**Background**
We supply rehabilitation aids to clinics and to families at home. After a stroke, many users can't open or close a hand alone. We need a pneumatic rehabilitation glove with a cordless controller and a carry pouch. Returned sets go to our own repair bench, so worn finger drives must be replaceable there.

**Goals**
- Close and open a relaxed left hand, turning each long fingertip through at least 220° in all.
- Close the whole hand within 9 s.
- Hold a 0.1 kg object, even on one finger.
- Let a helper leave out any finger by hand, without tools.
- Leave the palm open enough to feel and hold objects.
- Show the settings legibly at 1 m.
- Run 1.5 h per charge, rated 3.7 V and 5.6 W.

**Constraints**
- 20,000 sets a year.
- Hands 160 to 185 mm long and 70 to 95 mm wide; fingers up to 63 mm round, the little finger 57 mm.
- No driven joint may receive more than 0.2 N m.
- The hand must go slack when the drive is stopped or loses power.
- At most 250 g on the hand and 700 g for the set.
- Controller within 135 × 135 × 60 mm with nothing plugged in, carried on the upper arm.
- Charging by USB-C at 5 V. Our switch glove for the healthy hand plugs in by 3.5 mm jack.
- The link between glove and controller takes a 30 N tug, and each finger's selector 30 N by hand.
- Indoor use against damp skin, two half-hour sessions a day for two years. The controller survives a fall of 0.8 m.
- The maker has machining, sheet-metal work, moulding, sewing, printing and electronics assembly, with outside suppliers of castings, extrusions, rubber, springs, boards and standard parts.

## Design

**1. What one finger asks for**

The worst holding case is the whole 0.1 kg on one long finger. Its pad is 81.5 mm from the knuckle, so the knuckle needs 0.98 N × 0.0815 m = 0.08 N m. The ceiling is 0.2 N m. The drive must land between the two, and it must also pull the finger open.

**2. Push from the back of the hand**

Tendons could do it: 10 mm from the joint, 8 N gives 0.08 N m. But the closing tendon runs along the palm side, where the brief wants feeling, and opening needs a second one. I put air bellows on the back instead. Pressure lengthens them and curls the finger; suction shortens them and opens it. Between the wrist wrap and the fingers, only a strap about 20 mm wide crosses the palm.

One long bellows per finger could bow away between its ends. I use one over each driven joint, thirteen in all, held down between joints by saddles on the cloth.

**3. Bellows sized by stroke and torque**

- **Stroke:** the chain's centre line lies 18.5 mm above the wearer's joint. A 90° bend asks for 18.5 × π/2 = 29 mm, so a 27 mm bellows must reach 56 mm. Eleven folds, 18 mm over the crests and 12.4 mm at the roots, hold about 75 mm of wall.
- **Torque:** the effective bore is 15 mm. At 70 kPa it pushes with 12.4 N, and the arm to the middle of the cloth is 11.5 mm. That gives 0.14 N m on a straight finger. The stretched folds take an estimated 2.8 N at 45°, which leaves 0.11 N m.
- **Ceiling:** the pump stalls at 110 kPa, which would give 0.22 N m. An 85 kPa relief valve limits it to 15 N × 11.5 mm = 0.17 N m, as long as the back slips along the finger and takes the whole thrust.

The bellows are TPE with a 0.6 mm wall, injection-moulded on a core. Blow moulding would thin the crests. The core's crests stretch the necks by half as the part is stripped off, so the material must be soft.

The last bellows is moulded in a 65° arch over the fingertip, so that at rest it bends no joint.

**4. Guides that steer the folds and stop the finger**

ABS collars join the bellows and pass the air. Their hollow guides reach into the folds against buckling. On a straight finger the guides butt, so suction can't bend the joint backward. An acetal ring squeezes each neck by a quarter of its 0.8 mm wall.

Collars and seats snap into acetal saddles, so that the repair bench can change a chain without unpicking a seam.

**5. Cloth that stretches over the joint**

The middle of the back cloth lies 7 mm above the joint, so it must stretch 7 × π/2 = 11 mm at 90°. A tape between the saddles would block that. The back is 2 mm jersey-faced neoprene with its firm direction along the fingers. One die cuts it whole; it is drawn as fourteen zones, thirteen over the joints and one on the back of the hand. The 1.5 mm sleeves are overlocked to it and leave 70 mm round inside, 64 mm for the little finger.

The price is a soft anchor. Over a joint that refuses to bend, the back gives an estimated 6 mm, so a very stiff finger beats the glove.

**6. Pump off the hand, fingers chosen by taps**

Pump, cell and two valves weigh 62 + 50 + 30 = 142 g. On top of a glove of about 150 g they would pass 250 g. They go into the controller, and a silicone hose of about 0.75 m reaches the upper arm.

A solenoid valve for each finger would add 5 × 0.7 = 3.5 W to a 5.6 W rating. Five hand-turned stopcocks need none. Each acetal plug turns a quarter in a soft TPE seat, with a detent and a stop at both ends. With 30 N at the end of the 28 mm handle, the two stop lugs press on the PP body with about 17 MPa.

A plain plug, shut in mid-stroke, would trap air and hold its finger bent until the tap was opened. So a 1.3 mm vent slants from the plug's side to its hollow tail, and opens the finger to the room when the tap is shut. Its mouth is 3.2 mm wide: it opens at 39° of the turn, before the passage closes at 43°, so no position traps air. The tap fits its tubes either way round; an arrow on the handle must point to the finger when the tap is open.

**7. One pump, two valves, open without current**

At 12°/s each bellows grows by 177 mm² × 18.5 mm × 0.209/s = 0.68 mL/s. At 70 kPa, 1.7 times the room's absolute pressure, thirteen take 13 × 0.68 × 1.7 = 15 mL/s of free air. The pump gives 2.5 L/min free; at 70 of its 110 kPa, on a straight line, that leaves 15 mL/s.

Two three-way valves swap its ports between glove and room. With both off, the glove is open to the room. The start key lies on the microcontroller's reset pin, so it cuts pump and valves even if the software hangs.

Pump 1.2 A, one valve 0.2 A and electronics 0.1 A make 1.5 A, or 5.6 W. At the relief valve's pressure the pump would take 1.4 A, and the set 6.3 W, so the microcontroller holds the pump to 1.2 A. The need is 5.6 × 1.5 = 8.4 Wh. A 2,400 mAh cell holds 8.9 Wh, only 6 % more, and would fall short when aged or cold; the 3,400 mAh cell, of the same size, holds 12.6 Wh.

**8. A case stacked round the pump**

The depth adds up from the back: 2.6 mm wall, 0.2 mm gap, 30.4 mm foam-sleeved pump, 4.8 mm gap, 1.6 mm board, and 8.4 mm to the face. That is 48 mm, or 53 mm over the window's rim and the feet. The cell lies above the pump, the valves and most of the air tubes below it. Inner tubes of 5 mm bend at a radius of 15 mm so that they don't kink. Stop ribs at both ends of pump and valves are there to catch them in a fall.

The display's digits are 8.8 and 13 mm high. Pump, valves and cell have plugs of two, four and three pins, so none fits another's socket. Their leads are long enough to plug in with the case open beside them.

**Making, at 20,000 sets a year**

- Case, collars, inlet and tip seats, distributor and keys: ABS, injection-moulded. Collars and inlet seats part lengthwise, with a core pin from each end.
- Saddles, rings, stopcock plugs, hose plug and its socket: moulded acetal. A slanting pin in the mould leaves each stopcock plug's vent.
- Back, sleeves, wrap, strap and pouch: die-cut and sewn.
- Window: die-cut polycarbonate sheet on black adhesive film.
- Bought: pump, valves, tees, relief valve, cell, display, switches, USB-C and jack sockets, tubes, ferrules, screws and feet.

**Assembly**

1. Sew wrap, back and strap, then overlock the sleeves.
2. Tack the saddles on, inside the finger seams.
3. Build each chain and its stopcock, with the tap open and its arrow toward the finger, and snap the chain into its saddles.
4. Connect tubes, distributor and hose; sew the cuff cover over them.
5. Fit window, keys and board to the front shell.
6. Lay cell, pump, valves and tubes in the rear shell, and screw the valve clamp down.
7. Plug in the leads, coil in the slack, close the case with four screws and lock the hose plug in.

Four case screws open the controller for service.

**Check against the brief**

- Fingertip turn, 220°: to be tested. I estimate at least 255°, with the end joint reaching 75 to 90°, but if the back can't slip, its pull stops the joints at about 75, 75 and 70°, which leaves no margin. Softer folds and back are needed here too.
- Closing in 9 s: to be tested. The stroke takes 90/12 = 7.5 s at working pressure, and the first filling has to fit into the remaining 1.5 s; the air volume of chains and hose has to be worked out for that.
- Opening: to be tested; I estimate 0.10 N m or more before the suction is limited.
- 0.1 kg on one finger: missed with the knuckle at 90°, where I estimate 0.07 against 0.08 N m; two fingers hold it there only if the back can slip along them. If it must stretch the full 11 mm, it pulls with up to 12.4 N × 11/6 = 23 N at 7 mm, or 0.16 N m. The bellows' 12.4 N at 18.5 mm make 0.23 N m, so even limp folds would leave 0.07 N m, and the present ones leave nothing. At 45° I estimate 0.11 N m, but the back and the finger's own weight take a share; to be tested. Folds and back must both be softer; how far, with the finger's weight counted, has to be worked out, and may cost bellows life and force on stiff fingers.
- 0.2 N m ceiling: 0.17 N m when closing, if the back slips. If it clings to a straight finger, 15 N at 18.5 mm make 0.28 N m, a miss: the pressure would have to stay under 61 kPa, which costs grip, so the slip has to be worked out first. Missed too by full suction on a fully bent joint: the pump's 45 kPa pulls with 8 N and the stretched folds with about 6 N, at 18.5 mm, which makes 0.26 N m, and the stretched back adds up to 0.16 N m. Folds and back alone can reach 0.11 + 0.16 = 0.27 N m, so besides softening both, a second relief valve must limit the suction; its setting has to be worked out, and costs opening force.
- Leaving out a finger: met, by a quarter turn.
- Replaceable finger drives: the chains snap in and their tubes push on; removal is to be tested.
- Slack hand: missed on a bent finger. With both valves off, a finger whose tap is open empties through the controller, and one whose tap is shut through the vent in its plug. But the stretched folds and back still pull a fully bent joint open with up to 0.27 N m, until both are softer.
- Open palm: to be tested. The palm is bare between strap and fingers, but the wrist wrap covers its heel and the sleeves cover the fingers.
- Fit: finger girths met, with 70 mm inside for 63 mm and 64 mm for 57 mm; hand lengths and widths to be tested, since the joint spacing is fixed.
- Mass: about 150 g on the hand and 555 to 625 g in all, both estimates; to be weighed.
- Controller size: met, 120 × 120 × 53 mm with the socket's rim, against 135 × 135 × 60 mm.
- Upper-arm carry: pouch and hose provided; to be tested on wearers.
- 1.5 h: met on a new cell, with 12.6/5.6 = 2.2 h. An aged or cold one lasts 1.5 h as long as it still gives 8.4/12.6 = 67 % of that charge; to be tested.
- 3.7 V: met, by a single lithium-ion cell of that voltage.
- USB-C and jack: the lower wall has a hole for each plug, and their sockets sit on the board behind it; the fit and charging at 5 V are to be tested.
- 5.6 W: met, at 1.5 A × 3.7 V, since the microcontroller holds the pump to 1.2 A.
- Legible at 1 m: missed in the pouch, whose front and flap cover display and keys; it needs a clear window over both, and a shorter flap that ends above it. Out of the pouch: to be tested.
- 30 N tug: about 9 MPa on the plug's two lugs; the crimped hose ends are to be tested.
- 30 N on a selector: to be tested.
- Two years: at 15 s a cycle, 240 × 730 = 175,000 strokes. Bellows life, damp skin and the 0.8 m fall are to be tested.
- 20,000 a year: moulds and dies suit it; not costed.

**Hard suction and a weak grip**

The model that follows doesn't have the softer folds and back, the second relief valve, a closing pressure that suits a clinging back, or the pouch's window and shorter flap yet. All of them hold up its release.

design.py (build123d, millimetres) builds the pieces and their assembly, and ends with product, the parts list, where each made piece names the folder of its shop programs. Its other words: bodies: what moves as one, the first standing still; joins: how the copies of a body hold; joints: a tree, each at 0 in the pose drawn; stops: copies that meet at the end of a range; cables: drawn only; order: each copy with the way it comes from, and how far; show: about six seconds of the product at work; stands: false if it is held, hung or bolted down; slings: cloth or cord fast to two bodies; yearly: how many are made in a year; spec: the ratings, loads, sizes and flows of such a product; drives: what moves each axis; tools: tool points with their payload. Part 1 of 3:

FILE: design.py
"""Pneumatic rehabilitation glove, size M, left hand, with its cordless pump controller and carry pouch."""
import math
from collections import namedtuple
from functools import cache

from build123d import *


# ================================================================ sizes
# The glove is laid out with x toward the thumb, y toward the fingertips and z out of the back of the hand.

# ---- cloth
CLOTH = 2  # neoprene with nylon jersey on both faces, cut with its firm direction (1 MPa) along the fingers
COVER_CLOTH = SLEEVE_CLOTH = 1.5
HOOK_TAPE = 1
HAND_DEPTH = 34  # over the wrap
CROWN_RADIUS = 8  # the back falls away to the thumb and to the little finger
THUMB_ROLL, THUMB_SLOPE, LITTLE_ROLL, LITTLE_SLOPE = 35, 23, 25, 15
COVER_HEIGHT, COVER_RADIUS, COVER_ANGLE, COVER_LAP = 16, 20.5, 85, 15
STRAP_WIDTH, STRAP_ANGLE, STRAP_RADII = 20, 110, (3, 14)
FINGER_WIDTH, LITTLE_WIDTH, LITTLE_BACK, LITTLE_OUT = 27, 24, 30, 11
INDEX_ROOT, INDEX_WEB = 12, (46, 43, 59)  # half the index's back where the strap passes; its web, along the middle finger, in the crotch and along the index
# A sleeve's edge turns out under the back, as a seam allowance of 5.5 mm. Between the needle lines a stall is 70 mm round inside, the little finger's 64.
FLANGE, BITE = 2, 3  # the flat of that allowance; from the two cut edges to the overlock's needle
SLEEVE_DEPTH, SLEEVE_RADIUS, SLEEVE_WING, SLIT = 21, 3, 9, (10.5, 3.2)
AXIS_DEPTH = 8  # the wearer's joints under the face of the cloth
KNUCKLE_ROOT = -4.5  # a knuckle's zone of the back begins this far from the first fold, under the inlet saddle

# ---- bellows chains
CHAIN_HEIGHT = 10.5
CREST_D, ROOT_D, CREST_R, ROOT_R, BELLOWS_WALL = 18, 12.4, 0.85, 0.3, 0.6  # roots and necks stretch by half to strip off the mould's core
NECK_D, NECK, NECK_WALL = 12.8, 3.5, 0.8  # the core sizes the bore that seals, and leaves no parting line in it
BELLOWS, FOLDS = 27, 11
THUMB_BELLOWS, THUMB_FOLDS = 21, 9
TIP_LEAD, TIP_ANGLE, TIP_RADIUS = 7.5, 65, 23  # the last bellows runs straight, then arches over the end of the straight finger
LEAD_FOLDS, ARCH_FOLDS, ARCH_WALL = 3, 7, 0.65  # its wall is 0.6 at the sides of the arch
TIP_JOINT, TIP_LENGTH, TIP_CORNER, TIP_PAD = 3, 19, 7, 15  # the end joint and the finger's pad are counted from that bellows' first fold
RING_D, RING_THICK = 17, 1
BEAD = [(0, -2.7), (0.35, -1.9), (0, -1.1)]  # (rise, y from the first fold): a ring is shut in between this bead of the neck and the fold
NECK_STRETCH, RING_GRIP, NECK_BARB = 0.2, 0.2, 0.2  # on the diameter; spigot and ring squeeze the neck's wall by 25 %
BAND_D, BAND, GROOVE_D, GROOVE = 12.8, 6, 9.4, 4  # the middle of a collar or seat, with the groove for its saddle
GUIDE_D, GUIDE_TAPER, GUIDE_NOTCH, COLLAR_BORE = 9, 0.6, (2, 1.2), 5.4  # the hollow guides inside the folds
BLADE, TIP_CAP, TIP_BORE = (2.6, 8.6), 2, 5.8  # the curved guide of a tip seat
Sole = namedtuple("Sole", "width start end")  # the foot of a saddle, from and to along the chain
SOLE, INLET_SOLE, SOLE_THICK, SOLE_R = Sole(13, -6.5, 6.5), Sole(14, -14.5, 6.5), 1.6, 1.5  # 4 mm inside a finger's needle lines, 2.5 on the little finger, 3 at the tip
LEG, LEG_PITCH = 1.8, 6  # the two legs between foot and jaws
JAW_D, JAW_LENGTH, JAW_MOUTH, JAW_PLAY = 12.8, 3.7, 8, 0.1
LEDGE, LEDGE_FLATS = 0.8, 7.6  # a saddle's hooks catch 0.6 deep on two ledges in the groove, which also keep a tip seat from turning
STITCH_HOLE, STITCH_EDGE = 1.3, 1.8  # the tacker's needle passes in front of the jaws and behind them
GAP = 2 * NECK + BAND  # from one bellows' folds to the next one's
DRAFT, PLAY = 0.6, 0.15  # PLAY: a side, between mouldings that run or slip

# ---- air route
Hose = namedtuple("Hose", "outside bore shank barb passage nipple")
FEED = Hose(7, 4, 4.5, 5, 2.4, 6)  # 4 x 7 tube and the nipples that take it
INNER = Hose(5, 3, 3.55, 3.9, 2.1, 5)  # 3 x 5 tube
BOW = 0.39  # a tube leaves each point of its way along a tangent this share of the chord long
INNER_BEND = 3 * INNER.outside  # radius of every bend in the controller
FERRULE = (7.7, 6.9)  # outside and, as crimped, inside; as long as a nipple
COCK_BACK = 28.5  # from the first fold back to the stopcock
BARREL_D, BARREL_TOP, BARREL_BOTTOM, COCK_SHOULDER = 12, 6, -4.8, 6.5
PLUG_D, SEAT_D, BARREL_FLOOR = 6.5, 8.4, -3.6
SEAT_ENDS, SEAT_SQUEEZE, SEAT_KEY = (-2.4, 3.2), 0.1, (1.2, 4.8)  # a soft sleeve, squeezed 17 % between barrel and plug, with room to lengthen at both ends
DETENT_R, DETENT_PROUD, DETENT_FROM = 0.6, 0.35, 2.6  # four ribs of the plug click into the seat when it is open and when it is shut
TAIL_D, TAIL_HEAD, CLIP_D, CLIP_THICK, CLIP_MOUTH = 4.4, (6.2, 1.2), 12, 1.6, 3.8
HUB_D, HUB_HEIGHT, DIMPLE_D = 12, 6, 6
HANDLE, WING_WIDTH, WING_HEIGHT = 28, 4.6, 3.5
LUG_ANGLE, LUG_HEIGHT, COCK_TURN = 30, 2, 90
TAP_VENT, TAP_VENT_FOOT, TAP_MOUTH, TAP_MOUTH_FROM = 1.3, -3.9, (3.2, 1.5), 4  # from the plug's hollow tail up to its side; the wide mouth opens before the passage closes
ARROW, ARROW_DEEP, ARROW_Y = 1.2, 0.5, 10.5  # on the handle; it points to the finger when the tap is open
MANIFOLD_AT, MANIFOLD_R, MANIFOLD_BACK, MANIFOLD_HEIGHT = (55, 24), 15, 6, 10.5
MANIFOLD_WALL, MANIFOLD_BASE, PORT_HEIGHT, PORT_STAND, HOSE_PORT = 1.6, 1.5, 6, 1, -9
MANIFOLD_RIM, FIRST_PORT, PORT_STEP = 3.8, 70, 34  # its nipples fan out toward the stopcocks
DIRECTOR, DIRECTOR_TIP = 0.4, 0.1  # height and tip of the 90 degree energy director for its ultrasonic weld
PLUG_NOSE, NOSE_D, SOCKET_BORE, GRIP, GRIP_D, GRIP_RIBS = 10.4, 6.9, 7.2, 12, 10.4, 4
O_RING, O_RING_AT = (4, 2), 7.6  # O-ring 4 x 2, squeezed 20 %, which passes the bayonet untouched
SOCKET_D, SOCKET_FLATS, SOCKET_FLANGE, SOCKET_LIP, SOCKET_LENGTH = 10.6, 11, 15, 1.8, 13.5
SOCKET_MOUTH, BAYONET_AT, BAYONET_LUG, BAYONET_TURN, BAYONET_STOP = (8.5, 4.6), 2, (2.4, 2, 5), 35, 2.8  # lug: width, length, reach
HOSE_COIL, HOSE_COIL_R, HOSE_TURNS = (36, 24, -84), 30, 2

# ---- controller: x to the right, y up, z out of its face
CASE_W, CASE_H, CASE_R = 120, 118, 28
CASE_DEPTH, PARTING, REAR_EDGE = 48, -30, 6
FRONT_EDGE, WALL, CASE_DRAFT, RIB = 9, 2.6, 1, 1.3
LIP, LIP_WALL, LIP_PLAY = 2, 1.35, 0.2  # the front shell's skirt over the rear shell's tongue
FLOOR = WALL - CASE_DEPTH
WINDOW_Y, WINDOW_R, WINDOW_SPAN, WINDOW_ARCH = 26.3, 25.3, 44, 50
BEZEL, RIM, SKIRT, SKIRT_DROP = 2, 2, 5.2, 2
PANE, PANE_TAPE, PANE_PLAY, WINDOW_CORE = 1, 0.3, 0.35, 1
KEY_D, KEY_PITCH, KEY_ROW, KEY_START, KEY_PROUD, KEY_TRAVEL = 11.4, 18.4, -26, -10.8, 0.8, 0.25
KEY_FLANGE_THICK, KEY_PLAY = 1.2, 0.35  # play under the shell, so that no key holds its switch down
KEY_TAB, KEY_RIB = (2.4, 8.8), (2, 2.4)  # a tab of each key's flange lies between two ribs of the shell
KEYS = [(0, KEY_START), *[((k - 1.5) * KEY_PITCH, KEY_ROW) for k in range(4)]]
DISPLAY, DISPLAY_Y = (58, 38, 8.6), 26
BOARD_Z, BOARD_THICK, BOARD_W, BOARD_TOP, BOARD_BOTTOM, BOARD_R = -8.4, 1.6, 72, 46, -55.5, 8
BOARD_BACK = BOARD_Z - BOARD_THICK
BOARD_SCREWS, BOARD_HOLE = [(-32.5, 20), (32.5, 20), (-18, -38), (18, -38)], 2.4
CASE_SCREWS, TOWER_TOP = [(x, y) for x in (-42.5, 42.5) for y in (-46.5, 46.5)], -12.5
SMALL_SCREW, CASE_SCREW = (2.2, 6.5), (2.9, 9.5)
SWITCH, PLUNGER = (6, 3.5), (3.5, 1.5)  # 6 x 6 x 5 tact switch
PUMP_SOCKET, VALVE_SOCKET, CELL_SOCKET, PIN_PITCH = (-30, -3), (-15, -3), (27, -3), 2  # JST PH of 2, 4 and 3 pins, so that no plug fits another's socket
AIR_X, USB_X, JACK_X = -20, 4, 23  # the three ports in the lower wall
USB_HOLE, USB_Z, JACK_HOLE, JACK_Z = (13, 7.2, 2), BOARD_BACK - 1.6, 8, BOARD_BACK - 2.5  # for the grips of a USB-C and a 3.5 mm plug
JACK_Y, JACK_PEGS, JACK_PEG_D = BOARD_BOTTOM + 8.1, (-4.8, 2.2), 1.5  # PJ-320D jack
JACK_BODY, JACK_NOSE, USB_BODY = (6, 12.1, 5), 2, (8.94, 7.3, 3.2)  # across, along y, high
PUMP_AT, MOTOR, PUMP_HEAD, PUMP_INLET, SLEEVE = (-52, 19.5), (24.4, 30), (27, 26), 47, (3, 26)
PUMP_ROLL, INLET_DIP, INLET_RISE = 20, 8, (-10, -28)  # the inlet tube dips under the glove's tube, and rises again between these y
VALVE_X, VALVE_HEAD, VALVE_COIL, VALVE_W, VALVE_H = 18, 8, 18, 15, 13
STOP_RIB, PUMP_STOP, VALVE_STOP = 12, (0.8, 6), (0.3, 5)  # length of the ribs that stand end-on before pump and valves; their play, and how far off the axis
RELIEF_Y, RELIEF = -29, (8, 11)  # the relief valve's body, across and high
CLAMP, CLAMP_LEG, CLAMP_WELL, CLAMP_HOOK = (8, 2.4), 12, (6.8, 4.7), (1.6, 4)
CLAMP_FLOOR, VALVE_PAD, FOAM_SQUEEZE = 2, (12, 8, 2), 0.32
TEE_ARM = 3  # from its middle to the root of each nipple
CELL_Y, CELL, CELL_TAPE = 44.5, (18.6, 68), (50, 8, 1)
CELL_RIBS, CELL_KEEPERS = (-29, 29), (-24, 24)
FEET = [(x, y) for x in (-30, 30) for y in (-45, 45)]  # clear of the screws
VENTS, VENT = [(26 + 4 * k, 12) for k in range(5)], (18, 1.6)

# ---- pouch: x across, y up, z out of its back
POUCH_W, POUCH_H, POUCH_R = 130, 136, 14
POUCH_DEPTH = 60  # so that the controller goes in
POUCH_OPENING = (64, 30, 8)  # in its bottom, for the hose and both leads, whichever way the controller faces
FLAP_W, FLAP_PLAY = 114, 2.5
FLAP_TOP, FLAP_END, FLAP_R, FLAP_GAP, BINDING = 141, 75, 18, 2, 5.5
BELT_WIDTH, BELT_Y, BELT_ENDS, BELT_RADIUS, BELT_LAP = 80, 93, (-88, 56), 11, 30

GLOVE = Pos(0, 0, 28) * Rot(90, 0, 0)
CASE = GLOVE * Pos(206, 145.5, -80)
POUCH = GLOVE * Pos(321, 99, -352) * Rot(0, 180, 0)


# ================================================================ layout helpers
def heading(x, y, angle):
    """A frame at (x, y) whose y axis is turned clockwise by angle."""
    return Pos(x, y) * Rot(0, 0, -angle)


def point(frame, *at):
    return (frame * Pos(*at)).position


def spot(frame, u, v):
    return tuple(point(frame, u, v))[:2]


def way(frame, *along):
    return point(frame, *along) - frame.position


def sin(angle):
    return math.sin(math.radians(angle))


def cos(angle):
    return math.cos(math.radians(angle))


def tan(angle):
    return math.tan(math.radians(angle))


# ================================================================ cloth: flat blanks, rolled into shape
# A blank lies between z = -thickness and 0. Each of its sides has a frame whose x runs across that side's rolls.
Roll = namedtuple("Roll", "start angle radius")
Side = namedtuple("Side", "frame rolls")
Tab = namedtuple("Tab", "start end angle")  # a seam allowance on the edge between two corners, folded toward the cloth's face
Blank = namedtuple("Blank", "corners thickness sides slits ears tabs", defaults=((), (), (), ()))  # ears: outlines that stay flat beside a roll


def roll_end(roll, thickness=CLOTH):
    return roll.start + math.radians(roll.angle) * (roll.radius + thickness / 2)


def in_turn(thickness, *steps):
    """Rolls one after another, each given as (flat length before it, angle, inside radius)."""
    rolls = []
    for flat, angle, radius in steps:
        rolls.append(Roll((roll_end(rolls[-1], thickness) if rolls else 0) + flat, angle, radius))
    return rolls


def turned(roll, thickness, angle, flat_at):
    """Carries the line x = flat_at of the blank to its place, angle degrees round the roll."""
    outer = roll.radius + thickness
    return Pos(roll.start, 0, -outer) * Rot(0, angle, 0) * Pos(-flat_at, 0, outer)


def beyond(side, count, thickness=CLOTH):
    """Carries the flat that follows a side's first count rolls to its place."""
    place = side.frame
    for roll in side.rolls[:count]:
        place *= turned(roll, thickness, roll.angle, roll_end(roll, thickness))
    return place * side.frame.inverse()


def beneath(side, x, y, *radius):
    """The corner of a blank that comes to lie under (x, y), on the palm, after all the rolls of that side."""
    place = beyond(side, len(side.rolls))
    return (*spot(place.inverse() * Pos(0, 0, place.position.Z), x, y), *radius)


def outline(corners):
    """A polygon; a corner given as (x, y, r) is rounded."""
    with BuildSketch() as sketch:
        Polygon(*[c[:2] for c in corners], align=None)
        for x, y, radius in (c for c in corners if len(c) == 3):
            fillet(sketch.vertices().sort_by_distance((x, y, 0))[0], radius)
    return sketch.face()


def strip(start, end):
    return Pos((start + end) / 2, 0) * Face.make_rect(end - start, 2000)


def within(face, start, end):
    common = face & strip(start, end) if end - start > 1e-6 else None
    return [f for f in common.faces() if f.area > 1e-3] if common else []


def rolled(zone, roll, thickness):
    """The four-sided part of a blank that lies in a roll, bent round it."""
    ends = [sorted(v.Y for v in group) for group in zone.vertices().group_by(Axis.X, tol_digits=4)]
    (y0, y1), (y2, y3) = (ends[0][0], ends[0][-1]), (ends[-1][0], ends[-1][-1])
    x0, x1 = min(v.X for v in zone.vertices()), max(v.X for v in zone.vertices())
    angle = lambda x: math.degrees((x - roll.start) / (roll.radius + thickness / 2))

    def section(f):
        x, low, high = x0 + f * (x1 - x0), y0 + f * (y2 - y0), y1 + f * (y3 - y1)
        edge = Wire.make_polygon([(x, low, 0), (x, high, 0), (x, high, -thickness), (x, low, -thickness)])
        return turned(roll, thickness, angle(x), x) * edge

    if abs(y0 - y2) + abs(y1 - y3) < 1e-4:
        return Solid.revolve(Face(section(0)), angle(x1) - angle(x0), Axis((roll.start, 0, -roll.radius - thickness), (0, 1, 0)))
    steps = 4 + round((angle(x1) - angle(x0)) / 15)
    return Solid.make_loft([section(k / steps) for k in range(steps + 1)])


def draped(corners, thickness, sides):
    """The flats and rolls of one outline, each in its place."""
    face = base = outline(corners)
    solids = []
    for side in sides:
        local = side.frame.inverse() * face
        base -= side.frame * strip(side.rolls[0].start, 1000)
        for k, roll in enumerate(side.rolls):
            end, following = roll_end(roll, thickness), side.rolls[k + 1].start if k + 1 < len(side.rolls) else 1000
            before, after = (beyond(side, n, thickness) * side.frame for n in (k, k + 1))
            solids += [before * rolled(zone, roll, thickness) for zone in within(local, roll.start, end)]
            solids += [after * Solid.extrude(flat, (0, 0, -thickness)) for flat in within(local, end, following)]
    return [Solid.extrude(flat, (0, 0, -thickness)) for flat in base.faces()] + solids


def tab_frame(tab):
    """On the blank, at the start of a tab's fold: y runs along the fold and x out across it."""
    return heading(*tab.start, math.degrees(math.atan2(tab.end[0] - tab.start[0], tab.end[1] - tab.start[1])))


def folded(tab, blank):
    """A tab in its place: the fold, of one thickness' radius, and the flat beyond it."""
    thickness, frame, length = blank.thickness, tab_frame(tab), math.dist(tab.start, tab.end)
    root = Face(Wire.make_polygon([(0, 0, 0), (0, length, 0), (0, length, -thickness), (0, 0, -thickness)]))
    hinge = Axis((0, 0, thickness), (0, -1, 0))
    solids = [Solid.revolve(root, tab.angle, hinge), Solid.extrude(root, (FLANGE, 0, 0)).rotate(hinge, tab.angle)]
    walls = [side for side in blank.sides if spot(side.frame.inverse() * frame, 0, length / 2)[0] > side.rolls[0].start]
    place = beyond(walls[0], len(walls[0].rolls), thickness) if walls else Pos()
    return [place * frame * solid for solid in solids]


def cloth(blank):
    ears = [Solid.extrude(outline(ear), (0, 0, -blank.thickness)) for ear in blank.ears]
    first, *others = draped(blank.corners, blank.thickness, blank.sides) + ears + [solid for tab in blank.tabs for solid in folded(tab, blank)]
    body = first.fuse(*others, tol=1e-4) if others else first
    slits = [solid for slit in blank.slits for solid in draped(slit, blank.thickness, blank.sides)]
    with BuildPart() as piece:
        add(body)
        for solid in slits:
            add(solid, mode=Mode.SUBTRACT)
    return piece.part


def hand_side(frame, angle, slope, depth):
    """The back rolls over the crown, runs down the slope, and rolls round the hand's edge to the palm."""
    fall = (CROWN_RADIUS + CLOTH) * (1 - cos(angle)) + slope * sin(angle)
    radius = (depth - fall) / (1 + cos(angle)) - CLOTH
    return Side(frame, in_turn(CLOTH, (0, angle, CROWN_RADIUS), (slope, 180 - angle, radius)))


FLAP_DEPTH = HAND_DEPTH + HOOK_TAPE + CLOTH
ULNAR = hand_side(heading(33, 140, 174), LITTLE_ROLL, LITTLE_SLOPE, FLAP_DEPTH)  # the little finger's side; its y runs to the wrist
RADIAL = hand_side(heading(114, 80, 40), THUMB_ROLL, THUMB_SLOPE, HAND_DEPTH)  # the thumb's side; its y runs to the thumb
CROWN, THUMB_CROWN, EDGE = roll_end(ULNAR.rolls[0]), roll_end(RADIAL.rolls[0]), ULNAR.rolls[1].start
ULNAR_PALM, RADIAL_PALM = roll_end(ULNAR.rolls[1]), roll_end(RADIAL.rolls[1])


def ulnar(u, v, *radius):
    return (*spot(ULNAR.frame, u, v), *radius)


def radial(u, v, *radius):
    return (*spot(RADIAL.frame, u, v), *radius)


# flat: its frame on the blank, at the first fold; slope: what carries that into place; straight: its bellows before the tip's;
# sleeve: where that begins; lean: of its stopcock; bends: range of each joint
Finger = namedtuple("Finger", "flat slope straight width sleeve lean bends")
FINGERS = {
    "thumb": Finger(RADIAL.frame * heading(15, 9.5, 15), beyond(RADIAL, 1), [THUMB_BELLOWS], FINGER_WIDTH, 15, -58, [55, 80]),
    "index": Finger(heading(96.5, 99.5, 18.5), Pos(), [BELLOWS] * 2, FINGER_WIDTH, 40, 12, [90, 90, 90]),
    "middle": Finger(heading(65.5, 117.5, 15.5), Pos(), [BELLOWS] * 2, FINGER_WIDTH, 40, -9, [90, 90, 90]),
    "ring": Finger(heading(40.5, 105, 8), Pos(), [BELLOWS] * 2, FINGER_WIDTH, 40, -25, [90, 90, 90]),
    "little": Finger(ULNAR.frame * heading(CROWN + LITTLE_OUT, LITTLE_BACK, 180), beyond(ULNAR, 1), [BELLOWS], LITTLE_WIDTH, 26, -30, [90, 90]),
}
LONG = ["index", "middle", "ring"]
PANEL_START = -GAP / 2  # the other zones of the back begin under the middle of a saddle
TIP_CLOTH_R = TIP_RADIUS - CHAIN_HEIGHT
TIP_ROLL = Side(heading(0, TIP_LEAD, -90), [Roll(0, TIP_ANGLE, TIP_CLOTH_R - CLOTH)])


def round_tip(angle, radius=TIP_CLOTH_R):
    """From the tip bellows' first fold to a place so far round the fingertip, on the cloth or at another radius."""
    return Pos(0, TIP_LEAD, -radius) * Rot(-angle, 0, 0) * Pos(0, 0, radius)


def on(name, across, along):
    return spot(FINGERS[name].flat, across, along)


def station(name, k):
    """How far along the finger its bellows k begins."""
    return sum(length + GAP for length in FINGERS[name].straight[:k])


def link(name, k=0):
    """The frame on the cloth under the first fold of bellows k; k = -1 is the tip's."""
    finger = FINGERS[name]
    return finger.slope * finger.flat * Pos(0, station(name, k % len(finger.bends)), 0)


def meet(a, b, c, d):
    """Where the lines ab and cd cross."""
    a, b, c, d = map(Vector, (a, b, c, d))
    return tuple(a + (b - a) * ((c - a).cross(d - c).Z / (b - a).cross(d - c).Z))[:2]


def side_of(name, sign):
    return [on(name, sign * FINGERS[name].width / 2, along) for along in (0, 50)]


def across(name, along):
    return [on(name, 0, along), on(name, 10, along)]


def knuckle_corners(name):
    """A knuckle panel's root, left and right, and its far end, right and left."""
    half = FINGERS[name].width / 2
    end = station(name, 1) + PANEL_START
    return [on(name, -half, KNUCKLE_ROOT), on(name, INDEX_ROOT if name == "index" else half, KNUCKLE_ROOT), on(name, half, end), on(name, -half, end)]


CROWN_LINE = [ulnar(0, 0), ulnar(0, 50)]
RING_ROOT = meet(*CROWN_LINE, *across("ring", KNUCKLE_ROOT))
MIDDLE_ROOT = [meet(*side_of(other, sign), *across("middle", KNUCKLE_ROOT)) for other, sign in (("ring", 1), ("index", -1))]
LITTLE_ROOT, THUMB_ROOT, THUMB_WEB = LITTLE_BACK - KNUCKLE_ROOT, 4, 11
SEAM_LINE = [ulnar(ULNAR_PALM, 68), ulnar(EDGE, 48), ulnar(0, 45), (60, 96), (85, 96.5), (88, 80), radial(0, -3), radial(RADIAL_PALM + 6, -3)]


def palm_strap():
    first, second = (r + CLOTH for r in STRAP_RADII)
    fall = HOOK_TAPE + FLAP_DEPTH - first * (1 - cos(STRAP_ANGLE)) - second * (1 + cos(STRAP_ANGLE))
    side = Side(heading(118.5, 96.5, -55), in_turn(CLOTH, (0, STRAP_ANGLE, STRAP_RADII[0]), (fall / sin(STRAP_ANGLE), 180 - STRAP_ANGLE, STRAP_RADII[1])))
    end, half = roll_end(side.rolls[1]), STRAP_WIDTH / 2
    back = [spot(side.frame, 0, half), (104, 90), (96, 78), (93.5, 62, 2), (100, 54, 2), radial(5.5, 9, 6), spot(side.frame, 0, -half)]
    palm = [spot(side.frame, end, -half), beneath(side, 110, 74), beneath(side, 28, 74), beneath(side, 26, 96), beneath(side, 84, 91), spot(side.frame, end, half)]
    return Blank(back + palm, CLOTH, [side])


def cover_side(side):
    """From the cover's top down to the wrap's edge, where it laps on."""
    crown, edge = side.rolls
    outer = edge.radius + CLOTH
    centre = point(side.frame.inverse() * beyond(side, 1) * side.frame, edge.start, 0, -outer)
    rise = COVER_HEIGHT - COVER_CLOTH - COVER_RADIUS * (1 - cos(COVER_ANGLE)) - centre.Z - outer * cos(COVER_ANGLE)
    start = centre.X + (outer - COVER_RADIUS) * sin(COVER_ANGLE) - rise / tan(COVER_ANGLE)
    return Side(side.frame, in_turn(COVER_CLOTH, (start, COVER_ANGLE, COVER_RADIUS), (rise / sin(COVER_ANGLE), COVER_LAP, outer)))


def cuff_cover():
    sides = [cover_side(ULNAR), cover_side(RADIAL)]
    (left, right), (left_end, right_end) = [s.rolls[0].start for s in sides], [roll_end(s.rolls[1], COVER_CLOTH) + 2 for s in sides]
    return Blank([ulnar(left, 73), ulnar(left_end, 73), ulnar(left_end, 137), ulnar(left, 127.5), (52, 12.5, 30), radial(right, -88),
                  radial(right_end, -84), radial(right_end, -41), radial(right, -35.5), (88, 57, 35)], COVER_CLOTH, sides)


def tip_panel(width):
    half, end = width / 2, TIP_LEAD + roll_end(TIP_ROLL.rolls[0]) + TIP_LENGTH
    return Blank([(-half, PANEL_START), (half, PANEL_START), (half, end, TIP_CORNER), (-half, end, TIP_CORNER)], CLOTH, [TIP_ROLL])


def rounded(x, y, width, height, radius):
    return [(x + i * width / 2, y + j * height / 2, radius) for i, j in ((-1, -1), (1, -1), (1, 1), (-1, 1))]


def channel(width, start, end=None, slit_at=None, wing=0):
    """The underside of a finger, cut flat and pad side up, with the seam allowance that lies under the back's edge; y counts from the tip bellows' first fold.
    Without an end it runs to the fingertip, where its walls are cut to follow the back; wing: how far they slant back at its mouth."""
    outer, fold = SLEEVE_RADIUS + SLEEVE_CLOTH, 2 * SLEEVE_CLOTH
    roll = Roll(width / 2 - FLANGE - SLEEVE_CLOTH - outer, 90, SLEEVE_RADIUS)
    wall, inside = roll_end(roll, SLEEVE_CLOTH), TIP_CLOTH_R - CLOTH - fold
    rim = wall + SLEEVE_DEPTH - fold - outer
    mirrored = lambda corners: [(-x, y) for x, y in corners[::-1]]
    if end is None:
        # Round the fingertip the allowance is notched into straight tabs
        arc = [(rim - inside * (1 - cos(a)), TIP_LEAD + inside * sin(a)) for a in (0, TIP_ANGLE / 2, TIP_ANGLE)]
        slope = lambda height: arc[-1][1] + (arc[-1][0] - wall + outer - height) / tan(TIP_ANGLE)
        seam = [(rim, start), *arc, (wall + FLANGE, slope(outer + FLANGE))]
        half = [*seam, (wall, slope(outer) + fold / sin(TIP_ANGLE)), (roll.start, slope(-SLEEVE_CLOTH))]
        tabs = [Tab(half[-1], *mirrored(half[-1:]), TIP_ANGLE)]
    else:
        seam = [(rim, start - wing), (rim, end)]
        half, tabs = [(wall, start), *seam], []
    tabs += [Tab(a, b, 90) for edge in (seam, mirrored(seam)) for a, b in zip(edge, edge[1:])]
    slits = [] if slit_at is None else [rounded(0, slit_at, min(SLIT[0], 2 * roll.start - 0.5), SLIT[1], 1.5)]
    return Blank(half + mirrored(half), SLEEVE_CLOTH, [Side(Pos(), [roll]), Side(Rot(0, 0, 180), [roll])], slits, tabs=tabs)


def mouth(name):
    """Where a finger's sleeve begins."""
    return FINGERS[name].sleeve - station(name, len(FINGERS[name].straight))


def pouch_body():
    radius, half, flap, ear = POUCH_R - CLOTH, POUCH_W / 2, FLAP_W / 2, FLAP_W / 2 + FLAP_PLAY
    down = Side(heading(0, POUCH_R, 90), in_turn(CLOTH, (0, 90, radius), (POUCH_DEPTH - 2 * POUCH_R, 90, radius)))
    over = Side(heading(0, FLAP_TOP - POUCH_R, -90), in_turn(CLOTH, (0, 90, radius), (POUCH_DEPTH + FLAP_GAP + CLOTH - 2 * POUCH_R, 90, radius)))
    low, shoulder = 2 * POUCH_R - roll_end(down.rolls[1]) - POUCH_H, FLAP_TOP - POUCH_R - 1
    high = FLAP_TOP - POUCH_R + roll_end(over.rolls[1]) + FLAP_TOP - POUCH_R - FLAP_END
    right = [(ear, low + POUCH_R), (ear, low), (half, low), (half, shoulder), (flap, shoulder), (flap, high, FLAP_R)]
    ears = [[(side * x, y) for x, y in ((ear, shoulder - 1), (half, shoulder - 1), (half, POUCH_H), (ear, POUCH_H))[::side]] for side in (-1, 1)]
    opening = rounded(0, POUCH_R - roll_end(down.rolls[1]) / 2, *POUCH_OPENING)
    return Blank(right + [(-x, *rest) for x, *rest in right[::-1]], CLOTH, [down, over], [opening], ears)


def pouch_gusset():
    half, radius = POUCH_DEPTH / 2 - CLOTH, POUCH_R - CLOTH
    return Blank([(-half, CLOTH, radius), (half, CLOTH, radius), (half, POUCH_H), (-half, POUCH_H)], CLOTH)


def belt():
    left, right = BELT_ENDS
    sides = [Side(Pos(right, 0), [Roll(0, 180, BELT_RADIUS)]), Side(heading(left, 0, 180), [Roll(0, 180, BELT_RADIUS + (COVER_CLOTH + FLAP_GAP) / 2)])]
    reach = [roll_end(s.rolls[0], COVER_CLOTH) + (right - left + BELT_LAP) / 2 for s in sides]
    half = BELT_WIDTH / 2
    return Blank([(left - reach[1], -half, 8), (right + reach[0], -half, 8), (right + reach[0], half, 8), (left - reach[1], half, 8)], COVER_CLOTH, sides)


def patch(length, width, thickness):
    return Blank(rounded(0, 0, length, width, 1.5), thickness)


KNUCKLE = {name: knuckle_corners(name) for name in FINGERS}
WEB = [on("index", -FINGER_WIDTH / 2, INDEX_WEB[2]), (*on("middle", 18.5, INDEX_WEB[1]), 3), on("middle", FINGER_WIDTH / 2, INDEX_WEB[0])]
# The blue back is one blank from the wrist seam to the five fingertips, webs and all, and one die cuts it: it has no cross seam and no slit.
# A listed piece flexes at one joint only, so it is drawn and listed as the fourteen zones of BACK, whose common edges are neither cut nor sewn
# For the same reason a long finger's underside is drawn as a sleeve and a tip pocket
BLANKS = {
    "back_panel": Blank([*SEAM_LINE, radial(RADIAL_PALM + 6, THUMB_ROOT), radial(THUMB_CROWN, THUMB_ROOT), radial(THUMB_CROWN, THUMB_WEB), radial(0, THUMB_WEB),
                         KNUCKLE["index"][1], KNUCKLE["index"][0], *MIDDLE_ROOT[::-1], KNUCKLE["ring"][1], RING_ROOT, ulnar(0, LITTLE_ROOT),
                         ulnar(EDGE, LITTLE_ROOT), ulnar(ULNAR_PALM, 42), ulnar(ULNAR_PALM + 20, 44, 2), ulnar(ULNAR_PALM + 20, 68, 2)], CLOTH, [ULNAR, RADIAL]),
    "thumb_knuckle": Blank([radial(THUMB_CROWN, THUMB_ROOT), meet(radial(0, THUMB_ROOT), radial(10, THUMB_ROOT), *side_of("thumb", 1)), *KNUCKLE["thumb"][2:],
                            on("thumb", -FINGER_WIDTH / 2, FINGERS["thumb"].sleeve), radial(THUMB_CROWN, THUMB_WEB)], CLOTH),
    "index_knuckle": Blank(KNUCKLE["index"], CLOTH),
    "middle_knuckle": Blank([*MIDDLE_ROOT, *WEB, *KNUCKLE["middle"][2:], meet(*side_of("middle", -1), *side_of("ring", 1))], CLOTH),
    "ring_knuckle": Blank([RING_ROOT, *KNUCKLE["ring"][1:3], meet(*CROWN_LINE, *KNUCKLE["ring"][2:])], CLOTH),
    "little_knuckle": Blank([ulnar(0, LITTLE_ROOT), ulnar(0, 0), ulnar(CROWN, LITTLE_BACK - station("little", 1) - PANEL_START), KNUCKLE["little"][3], KNUCKLE["little"][0]], CLOTH,
                            [Side(ULNAR.frame * heading(CROWN, 0, 180), [Roll(0, LITTLE_ROLL, CROWN_RADIUS)])]),
    "finger_panel": Blank([(x * FINGER_WIDTH / 2, y) for x, y in ((-1, PANEL_START), (1, PANEL_START), (1, BELLOWS - PANEL_START), (-1, BELLOWS - PANEL_START))], CLOTH),
    "tip_panel": tip_panel(FINGER_WIDTH),
    "little_tip_panel": tip_panel(LITTLE_WIDTH),
    "finger_sleeve": channel(FINGER_WIDTH, mouth("middle"), PANEL_START, SLIT[1] - GAP - BELLOWS / 2, SLEEVE_WING),
    "tip_pocket": channel(FINGER_WIDTH, PANEL_START),
    "thumb_sleeve": channel(FINGER_WIDTH, mouth("thumb")),
    "little_sleeve": channel(LITTLE_WIDTH, mouth("little"), slit_at=PANEL_START),
    "wrist_wrap": Blank([*SEAM_LINE, beneath(RADIAL, 105, 69), beneath(RADIAL, 32, 71, 8), beneath(RADIAL, 36, 2, 8), radial(RADIAL_PALM, -85), radial(RADIAL.rolls[1].start, -87), radial(0, -92),
                         ulnar(0, 130), ulnar(EDGE, 136), ulnar(ULNAR_PALM, 138), beneath(ULNAR, 84, 3, 18), beneath(ULNAR, 92, 40, 18)], CLOTH, [ULNAR, RADIAL]),
    "palm_strap": palm_strap(),
    "cuff_cover": cuff_cover(),
    "flap_hook_tape": patch(32, 26, HOOK_TAPE),
    "strap_hook_tape": patch(24, 12, HOOK_TAPE),
    "cell_tape": patch(*CELL_TAPE),
    "valve_pad": patch(*VALVE_PAD),
    "pouch_body": pouch_body(),
    "pouch_gusset": pouch_gusset(),
    "pouch_belt": belt(),
    "pouch_hook_tape": patch(80, 20, FLAP_GAP),
}
# each zone of the back, and its place in the flat blank
BACK = [("back_panel", Pos()), *[(f"{name}_knuckle", Pos()) for name in FINGERS],
        *[("finger_panel", FINGERS[name].flat * Pos(0, station(name, 1))) for name in LONG],
        *[("little_tip_panel" if name == "little" else "tip_panel", finger.flat * Pos(0, station(name, len(finger.straight)))) for name, finger in FINGERS.items()]]


def make_back_panel():
    return cloth(BLANKS["back_panel"])


def make_thumb_knuckle():
    return cloth(BLANKS["thumb_knuckle"])


def make_index_knuckle():
    return cloth(BLANKS["index_knuckle"])


def make_middle_knuckle():
    return cloth(BLANKS["middle_knuckle"])


def make_ring_knuckle():
    return cloth(BLANKS["ring_knuckle"])


def make_little_knuckle():
    return cloth(BLANKS["little_knuckle"])


def make_finger_panel():
    return cloth(BLANKS["finger_panel"])


def make_tip_panel():
    return cloth(BLANKS["tip_panel"])


def make_little_tip_panel():
    return cloth(BLANKS["little_tip_panel"])


def make_finger_sleeve():
    return cloth(BLANKS["finger_sleeve"])


def make_thumb_sleeve():
    return cloth(BLANKS["thumb_sleeve"])


def make_little_sleeve():
    return cloth(BLANKS["little_sleeve"])


def make_wrist_wrap():
    return cloth(BLANKS["wrist_wrap"])


def make_palm_strap():
    return cloth(BLANKS["palm_strap"])


def make_cuff_cover():
    return cloth(BLANKS["cuff_cover"])


def make_flap_hook_tape():
    return cloth(BLANKS["flap_hook_tape"])


def make_strap_hook_tape():
    return cloth(BLANKS["strap_hook_tape"])


def make_cell_tape():
    return cloth(BLANKS["cell_tape"])


def make_valve_pad():
    return cloth(BLANKS["valve_pad"])


def make_pouch_body():
    return cloth(BLANKS["pouch_body"])


def make_pouch_belt():
    return cloth(BLANKS["pouch_belt"])


def make_pouch_hook_tape():
    return cloth(BLANKS["pouch_hook_tape"])


def make_tip_pocket():
    return cloth(BLANKS["tip_pocket"])


def make_pouch_gusset():
    return cloth(BLANKS["pouch_gusset"])


def gusset_place(sign):
    return Pos(sign * POUCH_W / 2, 0, -POUCH_DEPTH / 2) * Rot(0, sign * 90, 0)


def binding(corners, radii, edge_of):
    """Tape folded round an edge of cloth."""
    with BuildPart() as piece:
        with BuildLine() as path:
            FilletPolyline(*corners, radius=radii)
        with BuildSketch(Plane(corners[0], z_dir=Vector(corners[1]) - Vector(corners[0]))):
            Circle(BINDING / 2)
        sweep(path=path.line)
        add(edge_of, mode=Mode.SUBTRACT)
    return piece.part


def make_flap_binding():
    x, top, front = FLAP_W / 2 - 1, FLAP_TOP - CLOTH / 2, -POUCH_DEPTH - FLAP_GAP - CLOTH / 2
    half = [(x, top, -POUCH_R), (x, top, front), (x, FLAP_END + 1, front)]
    radii = [POUCH_R - CLOTH / 2, FLAP_R - 1]
    return binding(half + [(-x, y, z) for x, y, z in half[::-1]], radii + radii[::-1], make_pouch_body())


def make_gusset_binding():
    ear, x, y, near, far = FLAP_W / 2 + FLAP_PLAY, (POUCH_W - CLOTH) / 2, POUCH_H - 1, -CLOTH / 2, CLOTH / 2 - POUCH_DEPTH
    return binding([(ear, y, near), (x, y, near), (x, y, far), (ear, y, far)], 3, [make_pouch_body(), gusset_place(1) * make_pouch_gusset()])


# ================================================================ bellows chains, each piece about its axis y, but the neck ring about z
def turned_part(profile):
    """A solid of revolution about y, from (radius, y) corners."""
    with BuildPart() as body:
        with BuildSketch():
            Polygon(*profile, align=None)
        revolve(axis=Axis.Y)
    return body.part


def folds(stations, inset, past, side=1):
    """A bellows' outside, or inset its inside, along its top, or with side = -1 its underside, as the (radius, y) points of each round bead, crest and root;
    straight lines join them. stations: the frames on its axis at each root and crest in turn; past: how far it runs on beyond the necks."""
    neck = NECK_D / 2 - (NECK_WALL if inset else 0)

    def seen(frame, radius, y=0):
        at = point(frame, 0, y, side * radius)
        return Vector(side * at.Z, at.Y)

    reach = [neck + inset + ROOT_R, *[CREST_D / 2 - CREST_R if k % 2 else ROOT_D / 2 + ROOT_R for k in range(1, len(stations) - 1)], neck + inset + ROOT_R]
    centres = [seen(frame, radius) for frame, radius in zip(stations, reach)]
    slope = lambda a, b: math.degrees(math.atan2(b.X - a.X, b.Y - a.Y))
    flanks = [slope(a, b) + (-1) ** k * math.degrees(math.asin((ROOT_R + CREST_R) / (b - a).length)) for k, (a, b) in enumerate(zip(centres, centres[1:]))]
    slopes = [0, *flanks, slope(seen(stations[-1], 0), seen(stations[-1], 0, 1))]
    rounds = [[centre + Vector(cos(a), -sin(a)) * (CREST_R - inset if k % 2 else -ROOT_R - inset) for a in (start + (end - start) * step / 4 for step in range(5))]
              for k, (centre, start, end) in enumerate(zip(centres, slopes, slopes[1:]))]
    sleeve = lambda frame, out: [[seen(frame, neck, out * (NECK + past))], [seen(frame, neck + rise, -out * y) for rise, y in BEAD]]
    runs = [*sleeve(stations[0], -1), *rounds, *[run[::-1] for run in sleeve(stations[-1], 1)[::-1]]]
    return [[(p.X, p.Y) for p in run] for run in runs]


def spaced(length, count):
    return [Pos(0, k * length / count / 2, 0) for k in range(2 * count + 1)]


def straight_body(length, count, inside=False, past=0):
    runs = folds(spaced(length, count), BELLOWS_WALL if inside else 0, past)
    with BuildPart() as body:
        with BuildSketch():
            with BuildLine():
                for run in runs[1:-1]:
                    ThreePointArc(run[0], run[len(run) // 2], run[-1])
                for before, after in zip(runs, runs[1:]):
                    Line(before[-1], after[0])
                Polyline(runs[-1][0], (0, runs[-1][0][1]), (0, runs[0][0][1]), runs[0][0])
            make_face()
        revolve(axis=Axis.Y)
    return body.part


def arched_body(inside=False, past=0):
    """Folds that fan out round the arch: circles that span from its top to its underside, so that the wall is even on both."""
    stations = spaced(TIP_LEAD, LEAD_FOLDS) + [round_tip(TIP_ANGLE * k / ARCH_FOLDS / 2, TIP_RADIUS) for k in range(1, 2 * ARCH_FOLDS + 1)]
    top, under = ([Vector(0, y, side * radius) for run in folds(stations, ARCH_WALL if inside else 0, past, side) for radius, y in run] for side in (1, -1))
    rims = [Edge.make_circle((a - b).length / 2, Plane((a + b) / 2, x_dir=b - a, z_dir=(b - a).cross(Vector(1, 0, 0)))) for a, b in zip(top, under)]
    return Solid(Shell([Face(Wire(rims[0])), *[Face.make_surface_from_curves(a, b) for a, b in zip(rims, rims[1:])], Face(Wire(rims[-1]))]))


def hollow(outside, inside):
    with BuildPart() as piece:
        add(outside)
        add(inside, mode=Mode.SUBTRACT)
    return piece.part


def make_bellows():
    # TPE of 75 Shore A, E = 8 MPa, injection-moulded on a core and stripped off it with air
    return hollow(straight_body(BELLOWS, FOLDS), straight_body(BELLOWS, FOLDS, inside=True, past=1))


def make_thumb_bellows():
    return hollow(straight_body(THUMB_BELLOWS, THUMB_FOLDS), straight_body(THUMB_BELLOWS, THUMB_FOLDS, inside=True, past=1))


def make_tip_bellows():
    # The same TPE, moulded in the arch in which it lies over the end of the straight finger, so that at rest it bends no joint
    return hollow(arched_body(), arched_body(inside=True, past=1))


def make_neck_ring():
    with BuildPart() as piece:
        with BuildSketch():
            Circle(RING_D / 2)
            Circle((NECK_D - RING_GRIP) / 2, mode=Mode.SUBTRACT)
        extrude(amount=RING_THICK)
    return piece.part


def nipple(hose, root):
    """The outside of a barbed nipple, from its tip back to its root at y = root; it points to -y."""
    tip = root - hose.nipple
    return [(hose.shank / 2 - 0.1, tip), (hose.barb / 2, tip + hose.nipple / 2), (hose.shank / 2, tip + hose.nipple / 2 + 0.3), (hose.shank / 2, root)]


FIRST_FOLD = GAP / 2  # from the middle of a band
SPIGOT_END = FIRST_FOLD + 1.2


def band_half():
    """Groove, flange and the spigot for a bellows' neck, from the middle of a band; the neck's ring lies between its bead and its barb."""
    radius = (NECK_D + NECK_STRETCH) / 2 - NECK_WALL
    barb = radius + NECK_BARB / 2
    return [(GROOVE_D / 2, 0), (GROOVE_D / 2, GROOVE / 2), (BAND_D / 2, GROOVE / 2 + 0.05), (BAND_D / 2, BAND / 2 - 0.05), (radius, BAND / 2),
            *[(radius + rise, FIRST_FOLD + y) for rise, y in BEAD], (radius, FIRST_FOLD), (barb, FIRST_FOLD + 0.15), (barb, FIRST_FOLD + 0.35), (radius - 0.5, SPIGOT_END)]


def guide_bore(reach, past=0):
    """The bore of a spigot and its guide, drafted from the middle of the band."""
    end = FIRST_FOLD + reach + past
    return [(COLLAR_BORE / 2 + end * tan(DRAFT), end), (COLLAR_BORE / 2, 0)]


def guided_half(reach):
    """Half a collar. Its guide reaches so far into the folds, up to the joint: it keeps them from buckling, and when the finger is straight
    it butts on the guide that comes from the other end, so that suction can't bend the joint backward. Air passes the notch in its tip."""
    end, tip = FIRST_FOLD + reach, (GUIDE_D - GUIDE_TAPER) / 2
    body = turned_part([*band_half(), (GUIDE_D / 2, SPIGOT_END + 0.1), (tip, end - 0.8), (tip - 0.3, end), *guide_bore(reach)])
    with BuildPart() as half:
        add(body)
        with BuildSketch(Plane.YZ):
            with Locations((end, 0)):
                RectangleRounded(2 * GUIDE_NOTCH[1], GUIDE_NOTCH[0], 0.5)
        extrude(amount=GUIDE_D, both=True, mode=Mode.SUBTRACT)
    return half.part


# how far each collar's guides reach, toward the wrist and toward the fingertip
REACH = {"collar": (BELLOWS / 2, BELLOWS / 2), "end_collar": (BELLOWS / 2, TIP_JOINT), "thumb_collar": (THUMB_BELLOWS - BELLOWS / 2, TIP_JOINT)}


def with_ledges(*bodies):
    """A collar or seat, with the two ledges in its groove."""
    with BuildPart() as piece:
        add(bodies)
        with BuildSketch(Plane.XZ):
            with Locations(*[(side * (LEDGE_FLATS + GROOVE_D) / 2, LEDGE) for side in (-1, 1)]):
                Rectangle(GROOVE_D, GROOVE_D, align=(Align.CENTER, Align.MIN))
        extrude(amount=GROOVE / 2, both=True, mode=Mode.SUBTRACT)
    return piece.part


def two_guides(rear, front):
    return with_ledges(Rot(0, 0, 180) * guided_half(rear), guided_half(front))


def make_collar():
    return two_guides(*REACH["collar"])


def make_end_collar():
    return two_guides(*REACH["end_collar"])


def make_thumb_collar():
    return two_guides(*REACH["thumb_collar"])


def inlet_bore(past=0):
    end = -BAND / 2 - FEED.nipple - past
    return [(FEED.passage / 2, 0), (FEED.passage / 2 - end * tan(DRAFT), end)]


def make_inlet_seat():
    flange = [(r, -y) for r, y in band_half()[3::-1]]
    return with_ledges(turned_part([*nipple(FEED, -BAND / 2), *flange, *inlet_bore()]), guided_half(BELLOWS / 2))


def tip_bore(past=0):
    """The hollow that keeps a tip seat's walls even; it is open to the outside."""
    floor, end = SPIGOT_END - 2, -BAND / 2 - TIP_CAP - past
    return [(TIP_BORE / 2, floor), (TIP_BORE / 2 + (floor - end) * tan(DRAFT), end)]

def make_tip_seat():
    """It closes the chain. Its curved blade guides the arched folds, and butts on the last collar when the finger is straight."""
    half, bore = band_half(), tip_bore()
    cap = [(BAND_D / 2 - TIP_CAP * (1 - cos(a)), -BAND / 2 - TIP_CAP * sin(a)) for a in (90, 60, 30)]
    body = with_ledges(turned_part([*cap, *[(r, -y) for r, y in half[3:0:-1]], *half[1:], (0, SPIGOT_END), (0, bore[0][1]), *bore]))
    with BuildPart() as piece:
        add(body)
        with BuildSketch(Plane.XZ.offset(-FIRST_FOLD)) as section:
            Ellipse(BLADE[0] / 2, BLADE[1] / 2)
        revolve(axis=Axis((0, FIRST_FOLD, -TIP_RADIUS), (-1, 0, 0)), revolution_arc=TIP_ANGLE)
        far = Pos(0, FIRST_FOLD, -TIP_RADIUS) * Rot(-TIP_ANGLE, 0, 0) * Pos(0, -FIRST_FOLD, TIP_RADIUS)
        extrude(far * section.sketch, amount=TIP_LEAD - TIP_JOINT, dir=way(far, 0, 1, 0))
    return piece.part


def stitch_holes(foot):
    return [(side * (foot.width / 2 - STITCH_EDGE), y) for side in (-1, 1) for y in (foot.start + STITCH_EDGE, foot.end - STITCH_EDGE)]


def saddle_on(foot):
    """A foot that is bar-tacked to the back, and two jaws into which the finished chain snaps."""
    gape, hook = JAW_MOUTH / 2, LEDGE + JAW_PLAY
    lip = hook + 0.6
    with BuildSketch() as bed:
        Circle((GROOVE_D + JAW_PLAY) / 2)
        with Locations((0, hook)):
            Rectangle(JAW_D, JAW_D, align=(Align.CENTER, Align.MIN), mode=Mode.SUBTRACT)
        Polygon((-gape, 0), (gape, 0), (gape, lip), (gape + 2, lip + 5), (-gape - 2, lip + 5), (-gape, lip), align=None)
    with BuildPart() as piece:
        for end in (foot.start, foot.end):
            with BuildSketch(Plane.XZ):
                with Locations((0, -CHAIN_HEIGHT)):
                    Rectangle(foot.width, SOLE_THICK, align=(Align.CENTER, Align.MIN))
            extrude(amount=-end, taper=DRAFT)
        fillet(piece.edges().filter_by(lambda edge: abs(edge.center().Y) > 1 and edge.length < SOLE_THICK), SOLE_R)
        with BuildSketch(Plane.XZ):
            Circle(JAW_D / 2)
            with Locations(*[(side * LEG_PITCH / 2, 1 - CHAIN_HEIGHT) for side in (-1, 1)]):
                Rectangle(LEG, CHAIN_HEIGHT / 2, align=(Align.CENTER, Align.MIN))
            add(bed.sketch, mode=Mode.SUBTRACT)
        extrude(amount=JAW_LENGTH / 2, both=True)
        with BuildSketch(Plane.XY.offset(-CHAIN_HEIGHT)):
            with Locations(*stitch_holes(foot)):
                Circle(STITCH_HOLE / 2)
        extrude(amount=SOLE_THICK, mode=Mode.SUBTRACT)
    return piece.part


def make_saddle():
    return saddle_on(SOLE)


def make_inlet_saddle():
    # Its long heel keeps it upright under the chain's thrust
    return saddle_on(INLET_SOLE)


# ================================================================ stopcocks: the tube runs along y, the plug stands on z
def plug_radius(z):
    return PLUG_D / 2 + z * tan(DRAFT)


def seat_radius(z):
    return SEAT_D / 2 + z * tan(DRAFT)


def sector(start, end, radius):
    return [(0, 0), *[(radius * cos(a), radius * sin(a)) for a in (start, (2 * start + end) / 3, (start + 2 * end) / 3, end)]]


def cock_passage(past=0):
    """The bore of one nipple, drawn toward the plug."""
    tip = -COCK_SHOULDER - FEED.nipple - past
    return turned_part([(0, 0), (0, tip), (FEED.passage / 2 - tip * tan(DRAFT / 1.1), tip), (FEED.passage / 2, 0)])


NOTCH_FLOOR = BARREL_TOP - LUG_HEIGHT


def seat_keys(play, top):
    """The two ribs that keep the seat's holes in line with the nipples, or with play their grooves."""
    with BuildPart() as keys:
        with BuildSketch(Plane.XY.offset(SEAT_ENDS[0])):
            Rectangle(2 * (SEAT_KEY[1] + play), SEAT_KEY[0] + 2 * play)
        extrude(amount=top - SEAT_ENDS[0], taper=-DRAFT)
    return keys.part


def barrel_room():
    """The bore for the seat, with its grooves, and the hole in the floor that guides the plug's lower end."""
    keys, guide = seat_keys(0.05, BARREL_TOP), plug_radius(BARREL_FLOOR) + PLAY
    with BuildPart() as room:
        with BuildSketch(Plane.XZ):
            Polygon((0, BARREL_BOTTOM), (guide, BARREL_BOTTOM), (guide, BARREL_FLOOR), (seat_radius(BARREL_FLOOR), BARREL_FLOOR), (seat_radius(BARREL_TOP), BARREL_TOP),
                    (0, BARREL_TOP), align=None)
        revolve()
        add(keys)
    return room.part


def make_stopcock_body():
    arm = turned_part([(0, -COCK_SHOULDER - FEED.nipple), *nipple(FEED, -COCK_SHOULDER), (FEED.outside / 2, -COCK_SHOULDER + 0.05), (FEED.outside / 2, 0), (0, 0)])
    passage, room = cock_passage(1), barrel_room()
    with BuildPart() as piece:
        with BuildSketch(Plane.XZ):
            Polygon((0, BARREL_BOTTOM), (BARREL_D / 2 - 0.1, BARREL_BOTTOM), (BARREL_D / 2, 0), (BARREL_D / 2 - 0.1, BARREL_TOP), (0, BARREL_TOP), align=None)
        revolve()
        with PolarLocations(0, 2):
            add(arm)
            add(passage, mode=Mode.SUBTRACT)
        add(room, mode=Mode.SUBTRACT)
        with BuildSketch(Plane.XY.offset(BARREL_TOP)):  # the two notches whose ends stop the handle
            for start in (-LUG_ANGLE / 2, 180 - LUG_ANGLE / 2):
                Polygon(*sector(start, start + COCK_TURN + LUG_ANGLE, BARREL_D), align=None)
        extrude(amount=-LUG_HEIGHT, mode=Mode.SUBTRACT)
    return piece.part


def detents(top):
    """The plug's four ribs, or their grooves in the seat."""
    with BuildPart() as ribs:
        with BuildSketch(Plane.XY.offset(DETENT_FROM)):
            with PolarLocations(plug_radius(DETENT_FROM) + DETENT_PROUD - DETENT_R, 360 // COCK_TURN, start_angle=COCK_TURN / 2):
                Circle(DETENT_R)
        extrude(amount=top - DETENT_FROM, taper=-DRAFT)
    return ribs.part


def seat_cone(radius, squeeze):
    with BuildPart() as cone:
        with Locations((0, 0, SEAT_ENDS[0])):
            Cone(*[radius(z) + squeeze for z in SEAT_ENDS], SEAT_ENDS[1] - SEAT_ENDS[0], align=(Align.CENTER, Align.CENTER, Align.MIN))
    return cone.part


def seat_room():
    return seat_cone(plug_radius, -SEAT_SQUEEZE) + detents(SEAT_ENDS[1])


def make_stopcock_seat():
    # The greased sleeve that seals the plug and holds it where it is set
    outside, keys, room = seat_cone(seat_radius, SEAT_SQUEEZE), seat_keys(0, SEAT_ENDS[1]), seat_room()
    with BuildPart() as piece:
        add([outside, keys])
        add(room, mode=Mode.SUBTRACT)
        Cylinder(FEED.passage / 2, BARREL_D, rotation=(90, 0, 0), mode=Mode.SUBTRACT)
    return piece.part


HUB_BOTTOM = BARREL_TOP + PLAY
HUB_TOP = HUB_BOTTOM + HUB_HEIGHT
WING_BOTTOM = HUB_TOP - WING_HEIGHT
TAIL_TOP = BARREL_BOTTOM - PLAY
TAIL_BOTTOM = TAIL_TOP - CLIP_THICK
GROOVE_TOP, LUG_BOTTOM = TAIL_TOP + 0.2, NOTCH_FLOOR + 2 * PLAY


def plug_cores():
    """The hollows in the plug's head and tail, which keep its walls even."""
    tail = TAIL_BOTTOM - TAIL_HEAD[1]
    with BuildPart() as cores:
        with BuildSketch(Plane.XZ):
            Polygon((0, HUB_TOP), (DIMPLE_D / 2, HUB_TOP), (DIMPLE_D / 2 - 0.6, 5.6), (1.2, 4), (1.1, 2.6), (0, 2.6), align=None)
            Polygon((0, tail), (1.05, tail), (0.95, -2.6), (0, -2.6), align=None)
        revolve()
    return cores.part


def make_stopcock_plug():
    head, tail, journal, cores = TAIL_HEAD[0] / 2, TAIL_BOTTOM - TAIL_HEAD[1], seat_radius(LUG_BOTTOM) - PLAY, plug_cores()
    ribs = detents(LUG_BOTTOM)
    with BuildPart() as piece:
        with BuildSketch(Plane.XY.offset(WING_BOTTOM)) as handle:
            Circle(HUB_D / 2)
            SlotOverall(HANDLE, WING_WIDTH, rotation=90)
            fillet(handle.vertices().filter_by(lambda v: abs(v.X) > 1 and abs(v.Y) < HUB_D / 2), 4)
        extrude(amount=WING_HEIGHT)
        fillet(piece.edges().group_by(Axis.Z)[-1], 1)
        with BuildSketch(Plane.XZ):
            Polygon((0, tail), (head - 0.5, tail), (head, TAIL_BOTTOM), (TAIL_D / 2, TAIL_BOTTOM), (TAIL_D / 2, GROOVE_TOP), (plug_radius(GROOVE_TOP), GROOVE_TOP),
                    (plug_radius(LUG_BOTTOM), LUG_BOTTOM), (journal, LUG_BOTTOM), (journal, HUB_BOTTOM), (HUB_D / 2 - 0.2, HUB_BOTTOM), (HUB_D / 2 - 0.1, WING_BOTTOM),
                    (0, WING_BOTTOM), align=None)
        revolve()
        with BuildSketch(Plane.XY.offset(LUG_BOTTOM)):  # stop lugs
            for start in (-LUG_ANGLE / 2, 180 - LUG_ANGLE / 2):
                Polygon(*sector(start, start + LUG_ANGLE, HUB_D / 2 - 0.25), align=None)
        extrude(amount=HUB_BOTTOM - LUG_BOTTOM)
        add(ribs)
        add(cores, mode=Mode.SUBTRACT)
        Cylinder(FEED.passage / 2, PLUG_D + 2, rotation=(90, 0, 0), mode=Mode.SUBTRACT)
        # The vent: a quarter turn brings its mouth from +x to the finger's side, +y
        slant = Plane((0, 0, TAP_VENT_FOOT), x_dir=(0, 1, 0), z_dir=(PLUG_D / 2, 0, -TAP_VENT_FOOT))
        with BuildSketch(slant):
            Circle(TAP_VENT / 2)
        extrude(amount=PLUG_D, mode=Mode.SUBTRACT)
        with BuildSketch(slant.offset(TAP_MOUTH_FROM)):
            Rectangle(*TAP_MOUTH)
        extrude(amount=PLUG_D - TAP_MOUTH_FROM, mode=Mode.SUBTRACT)
        with BuildSketch(Plane.XY.offset(HUB_TOP)):
            with Locations((0, ARROW_Y)):
                RegularPolygon(ARROW, 3, rotation=90)
        extrude(amount=-ARROW_DEEP, mode=Mode.SUBTRACT)
    return piece.part


def make_stopcock_clip():
    # It snaps sideways into the plug's groove
    radius, mouth = CLIP_D / 2, CLIP_MOUTH / 2
    with BuildPart() as piece:
        with BuildSketch():
            Circle(radius)
            Circle(TAIL_D / 2 + 0.1, mode=Mode.SUBTRACT)
            Polygon((-mouth, 0), (-mouth, -1.8), (-mouth - 1, -radius), (mouth + 1, -radius), (mouth, -1.8), (mouth, 0), align=None, mode=Mode.SUBTRACT)
        extrude(amount=CLIP_THICK)
    return piece.part


def cock(name):
    return link(name) * Pos(0, -COCK_BACK, CHAIN_HEIGHT) * Rot(0, FINGERS[name].lean, 0)


# ================================================================ distributor, tubes and hose
MANIFOLD = Pos(*MANIFOLD_AT, DIRECTOR)  # it is drawn standing on the energy director, which melts away in the weld
# at the root of each nipple, which points to -y
PORTS = {name: heading(0, 0, FIRST_PORT - k * PORT_STEP + 180) * Pos(0, -MANIFOLD_R - PORT_STAND, PORT_HEIGHT) for k, name in enumerate(FINGERS)}
PORTS["hose"] = Pos(HOSE_PORT, -MANIFOLD_BACK - PORT_STAND, PORT_HEIGHT)
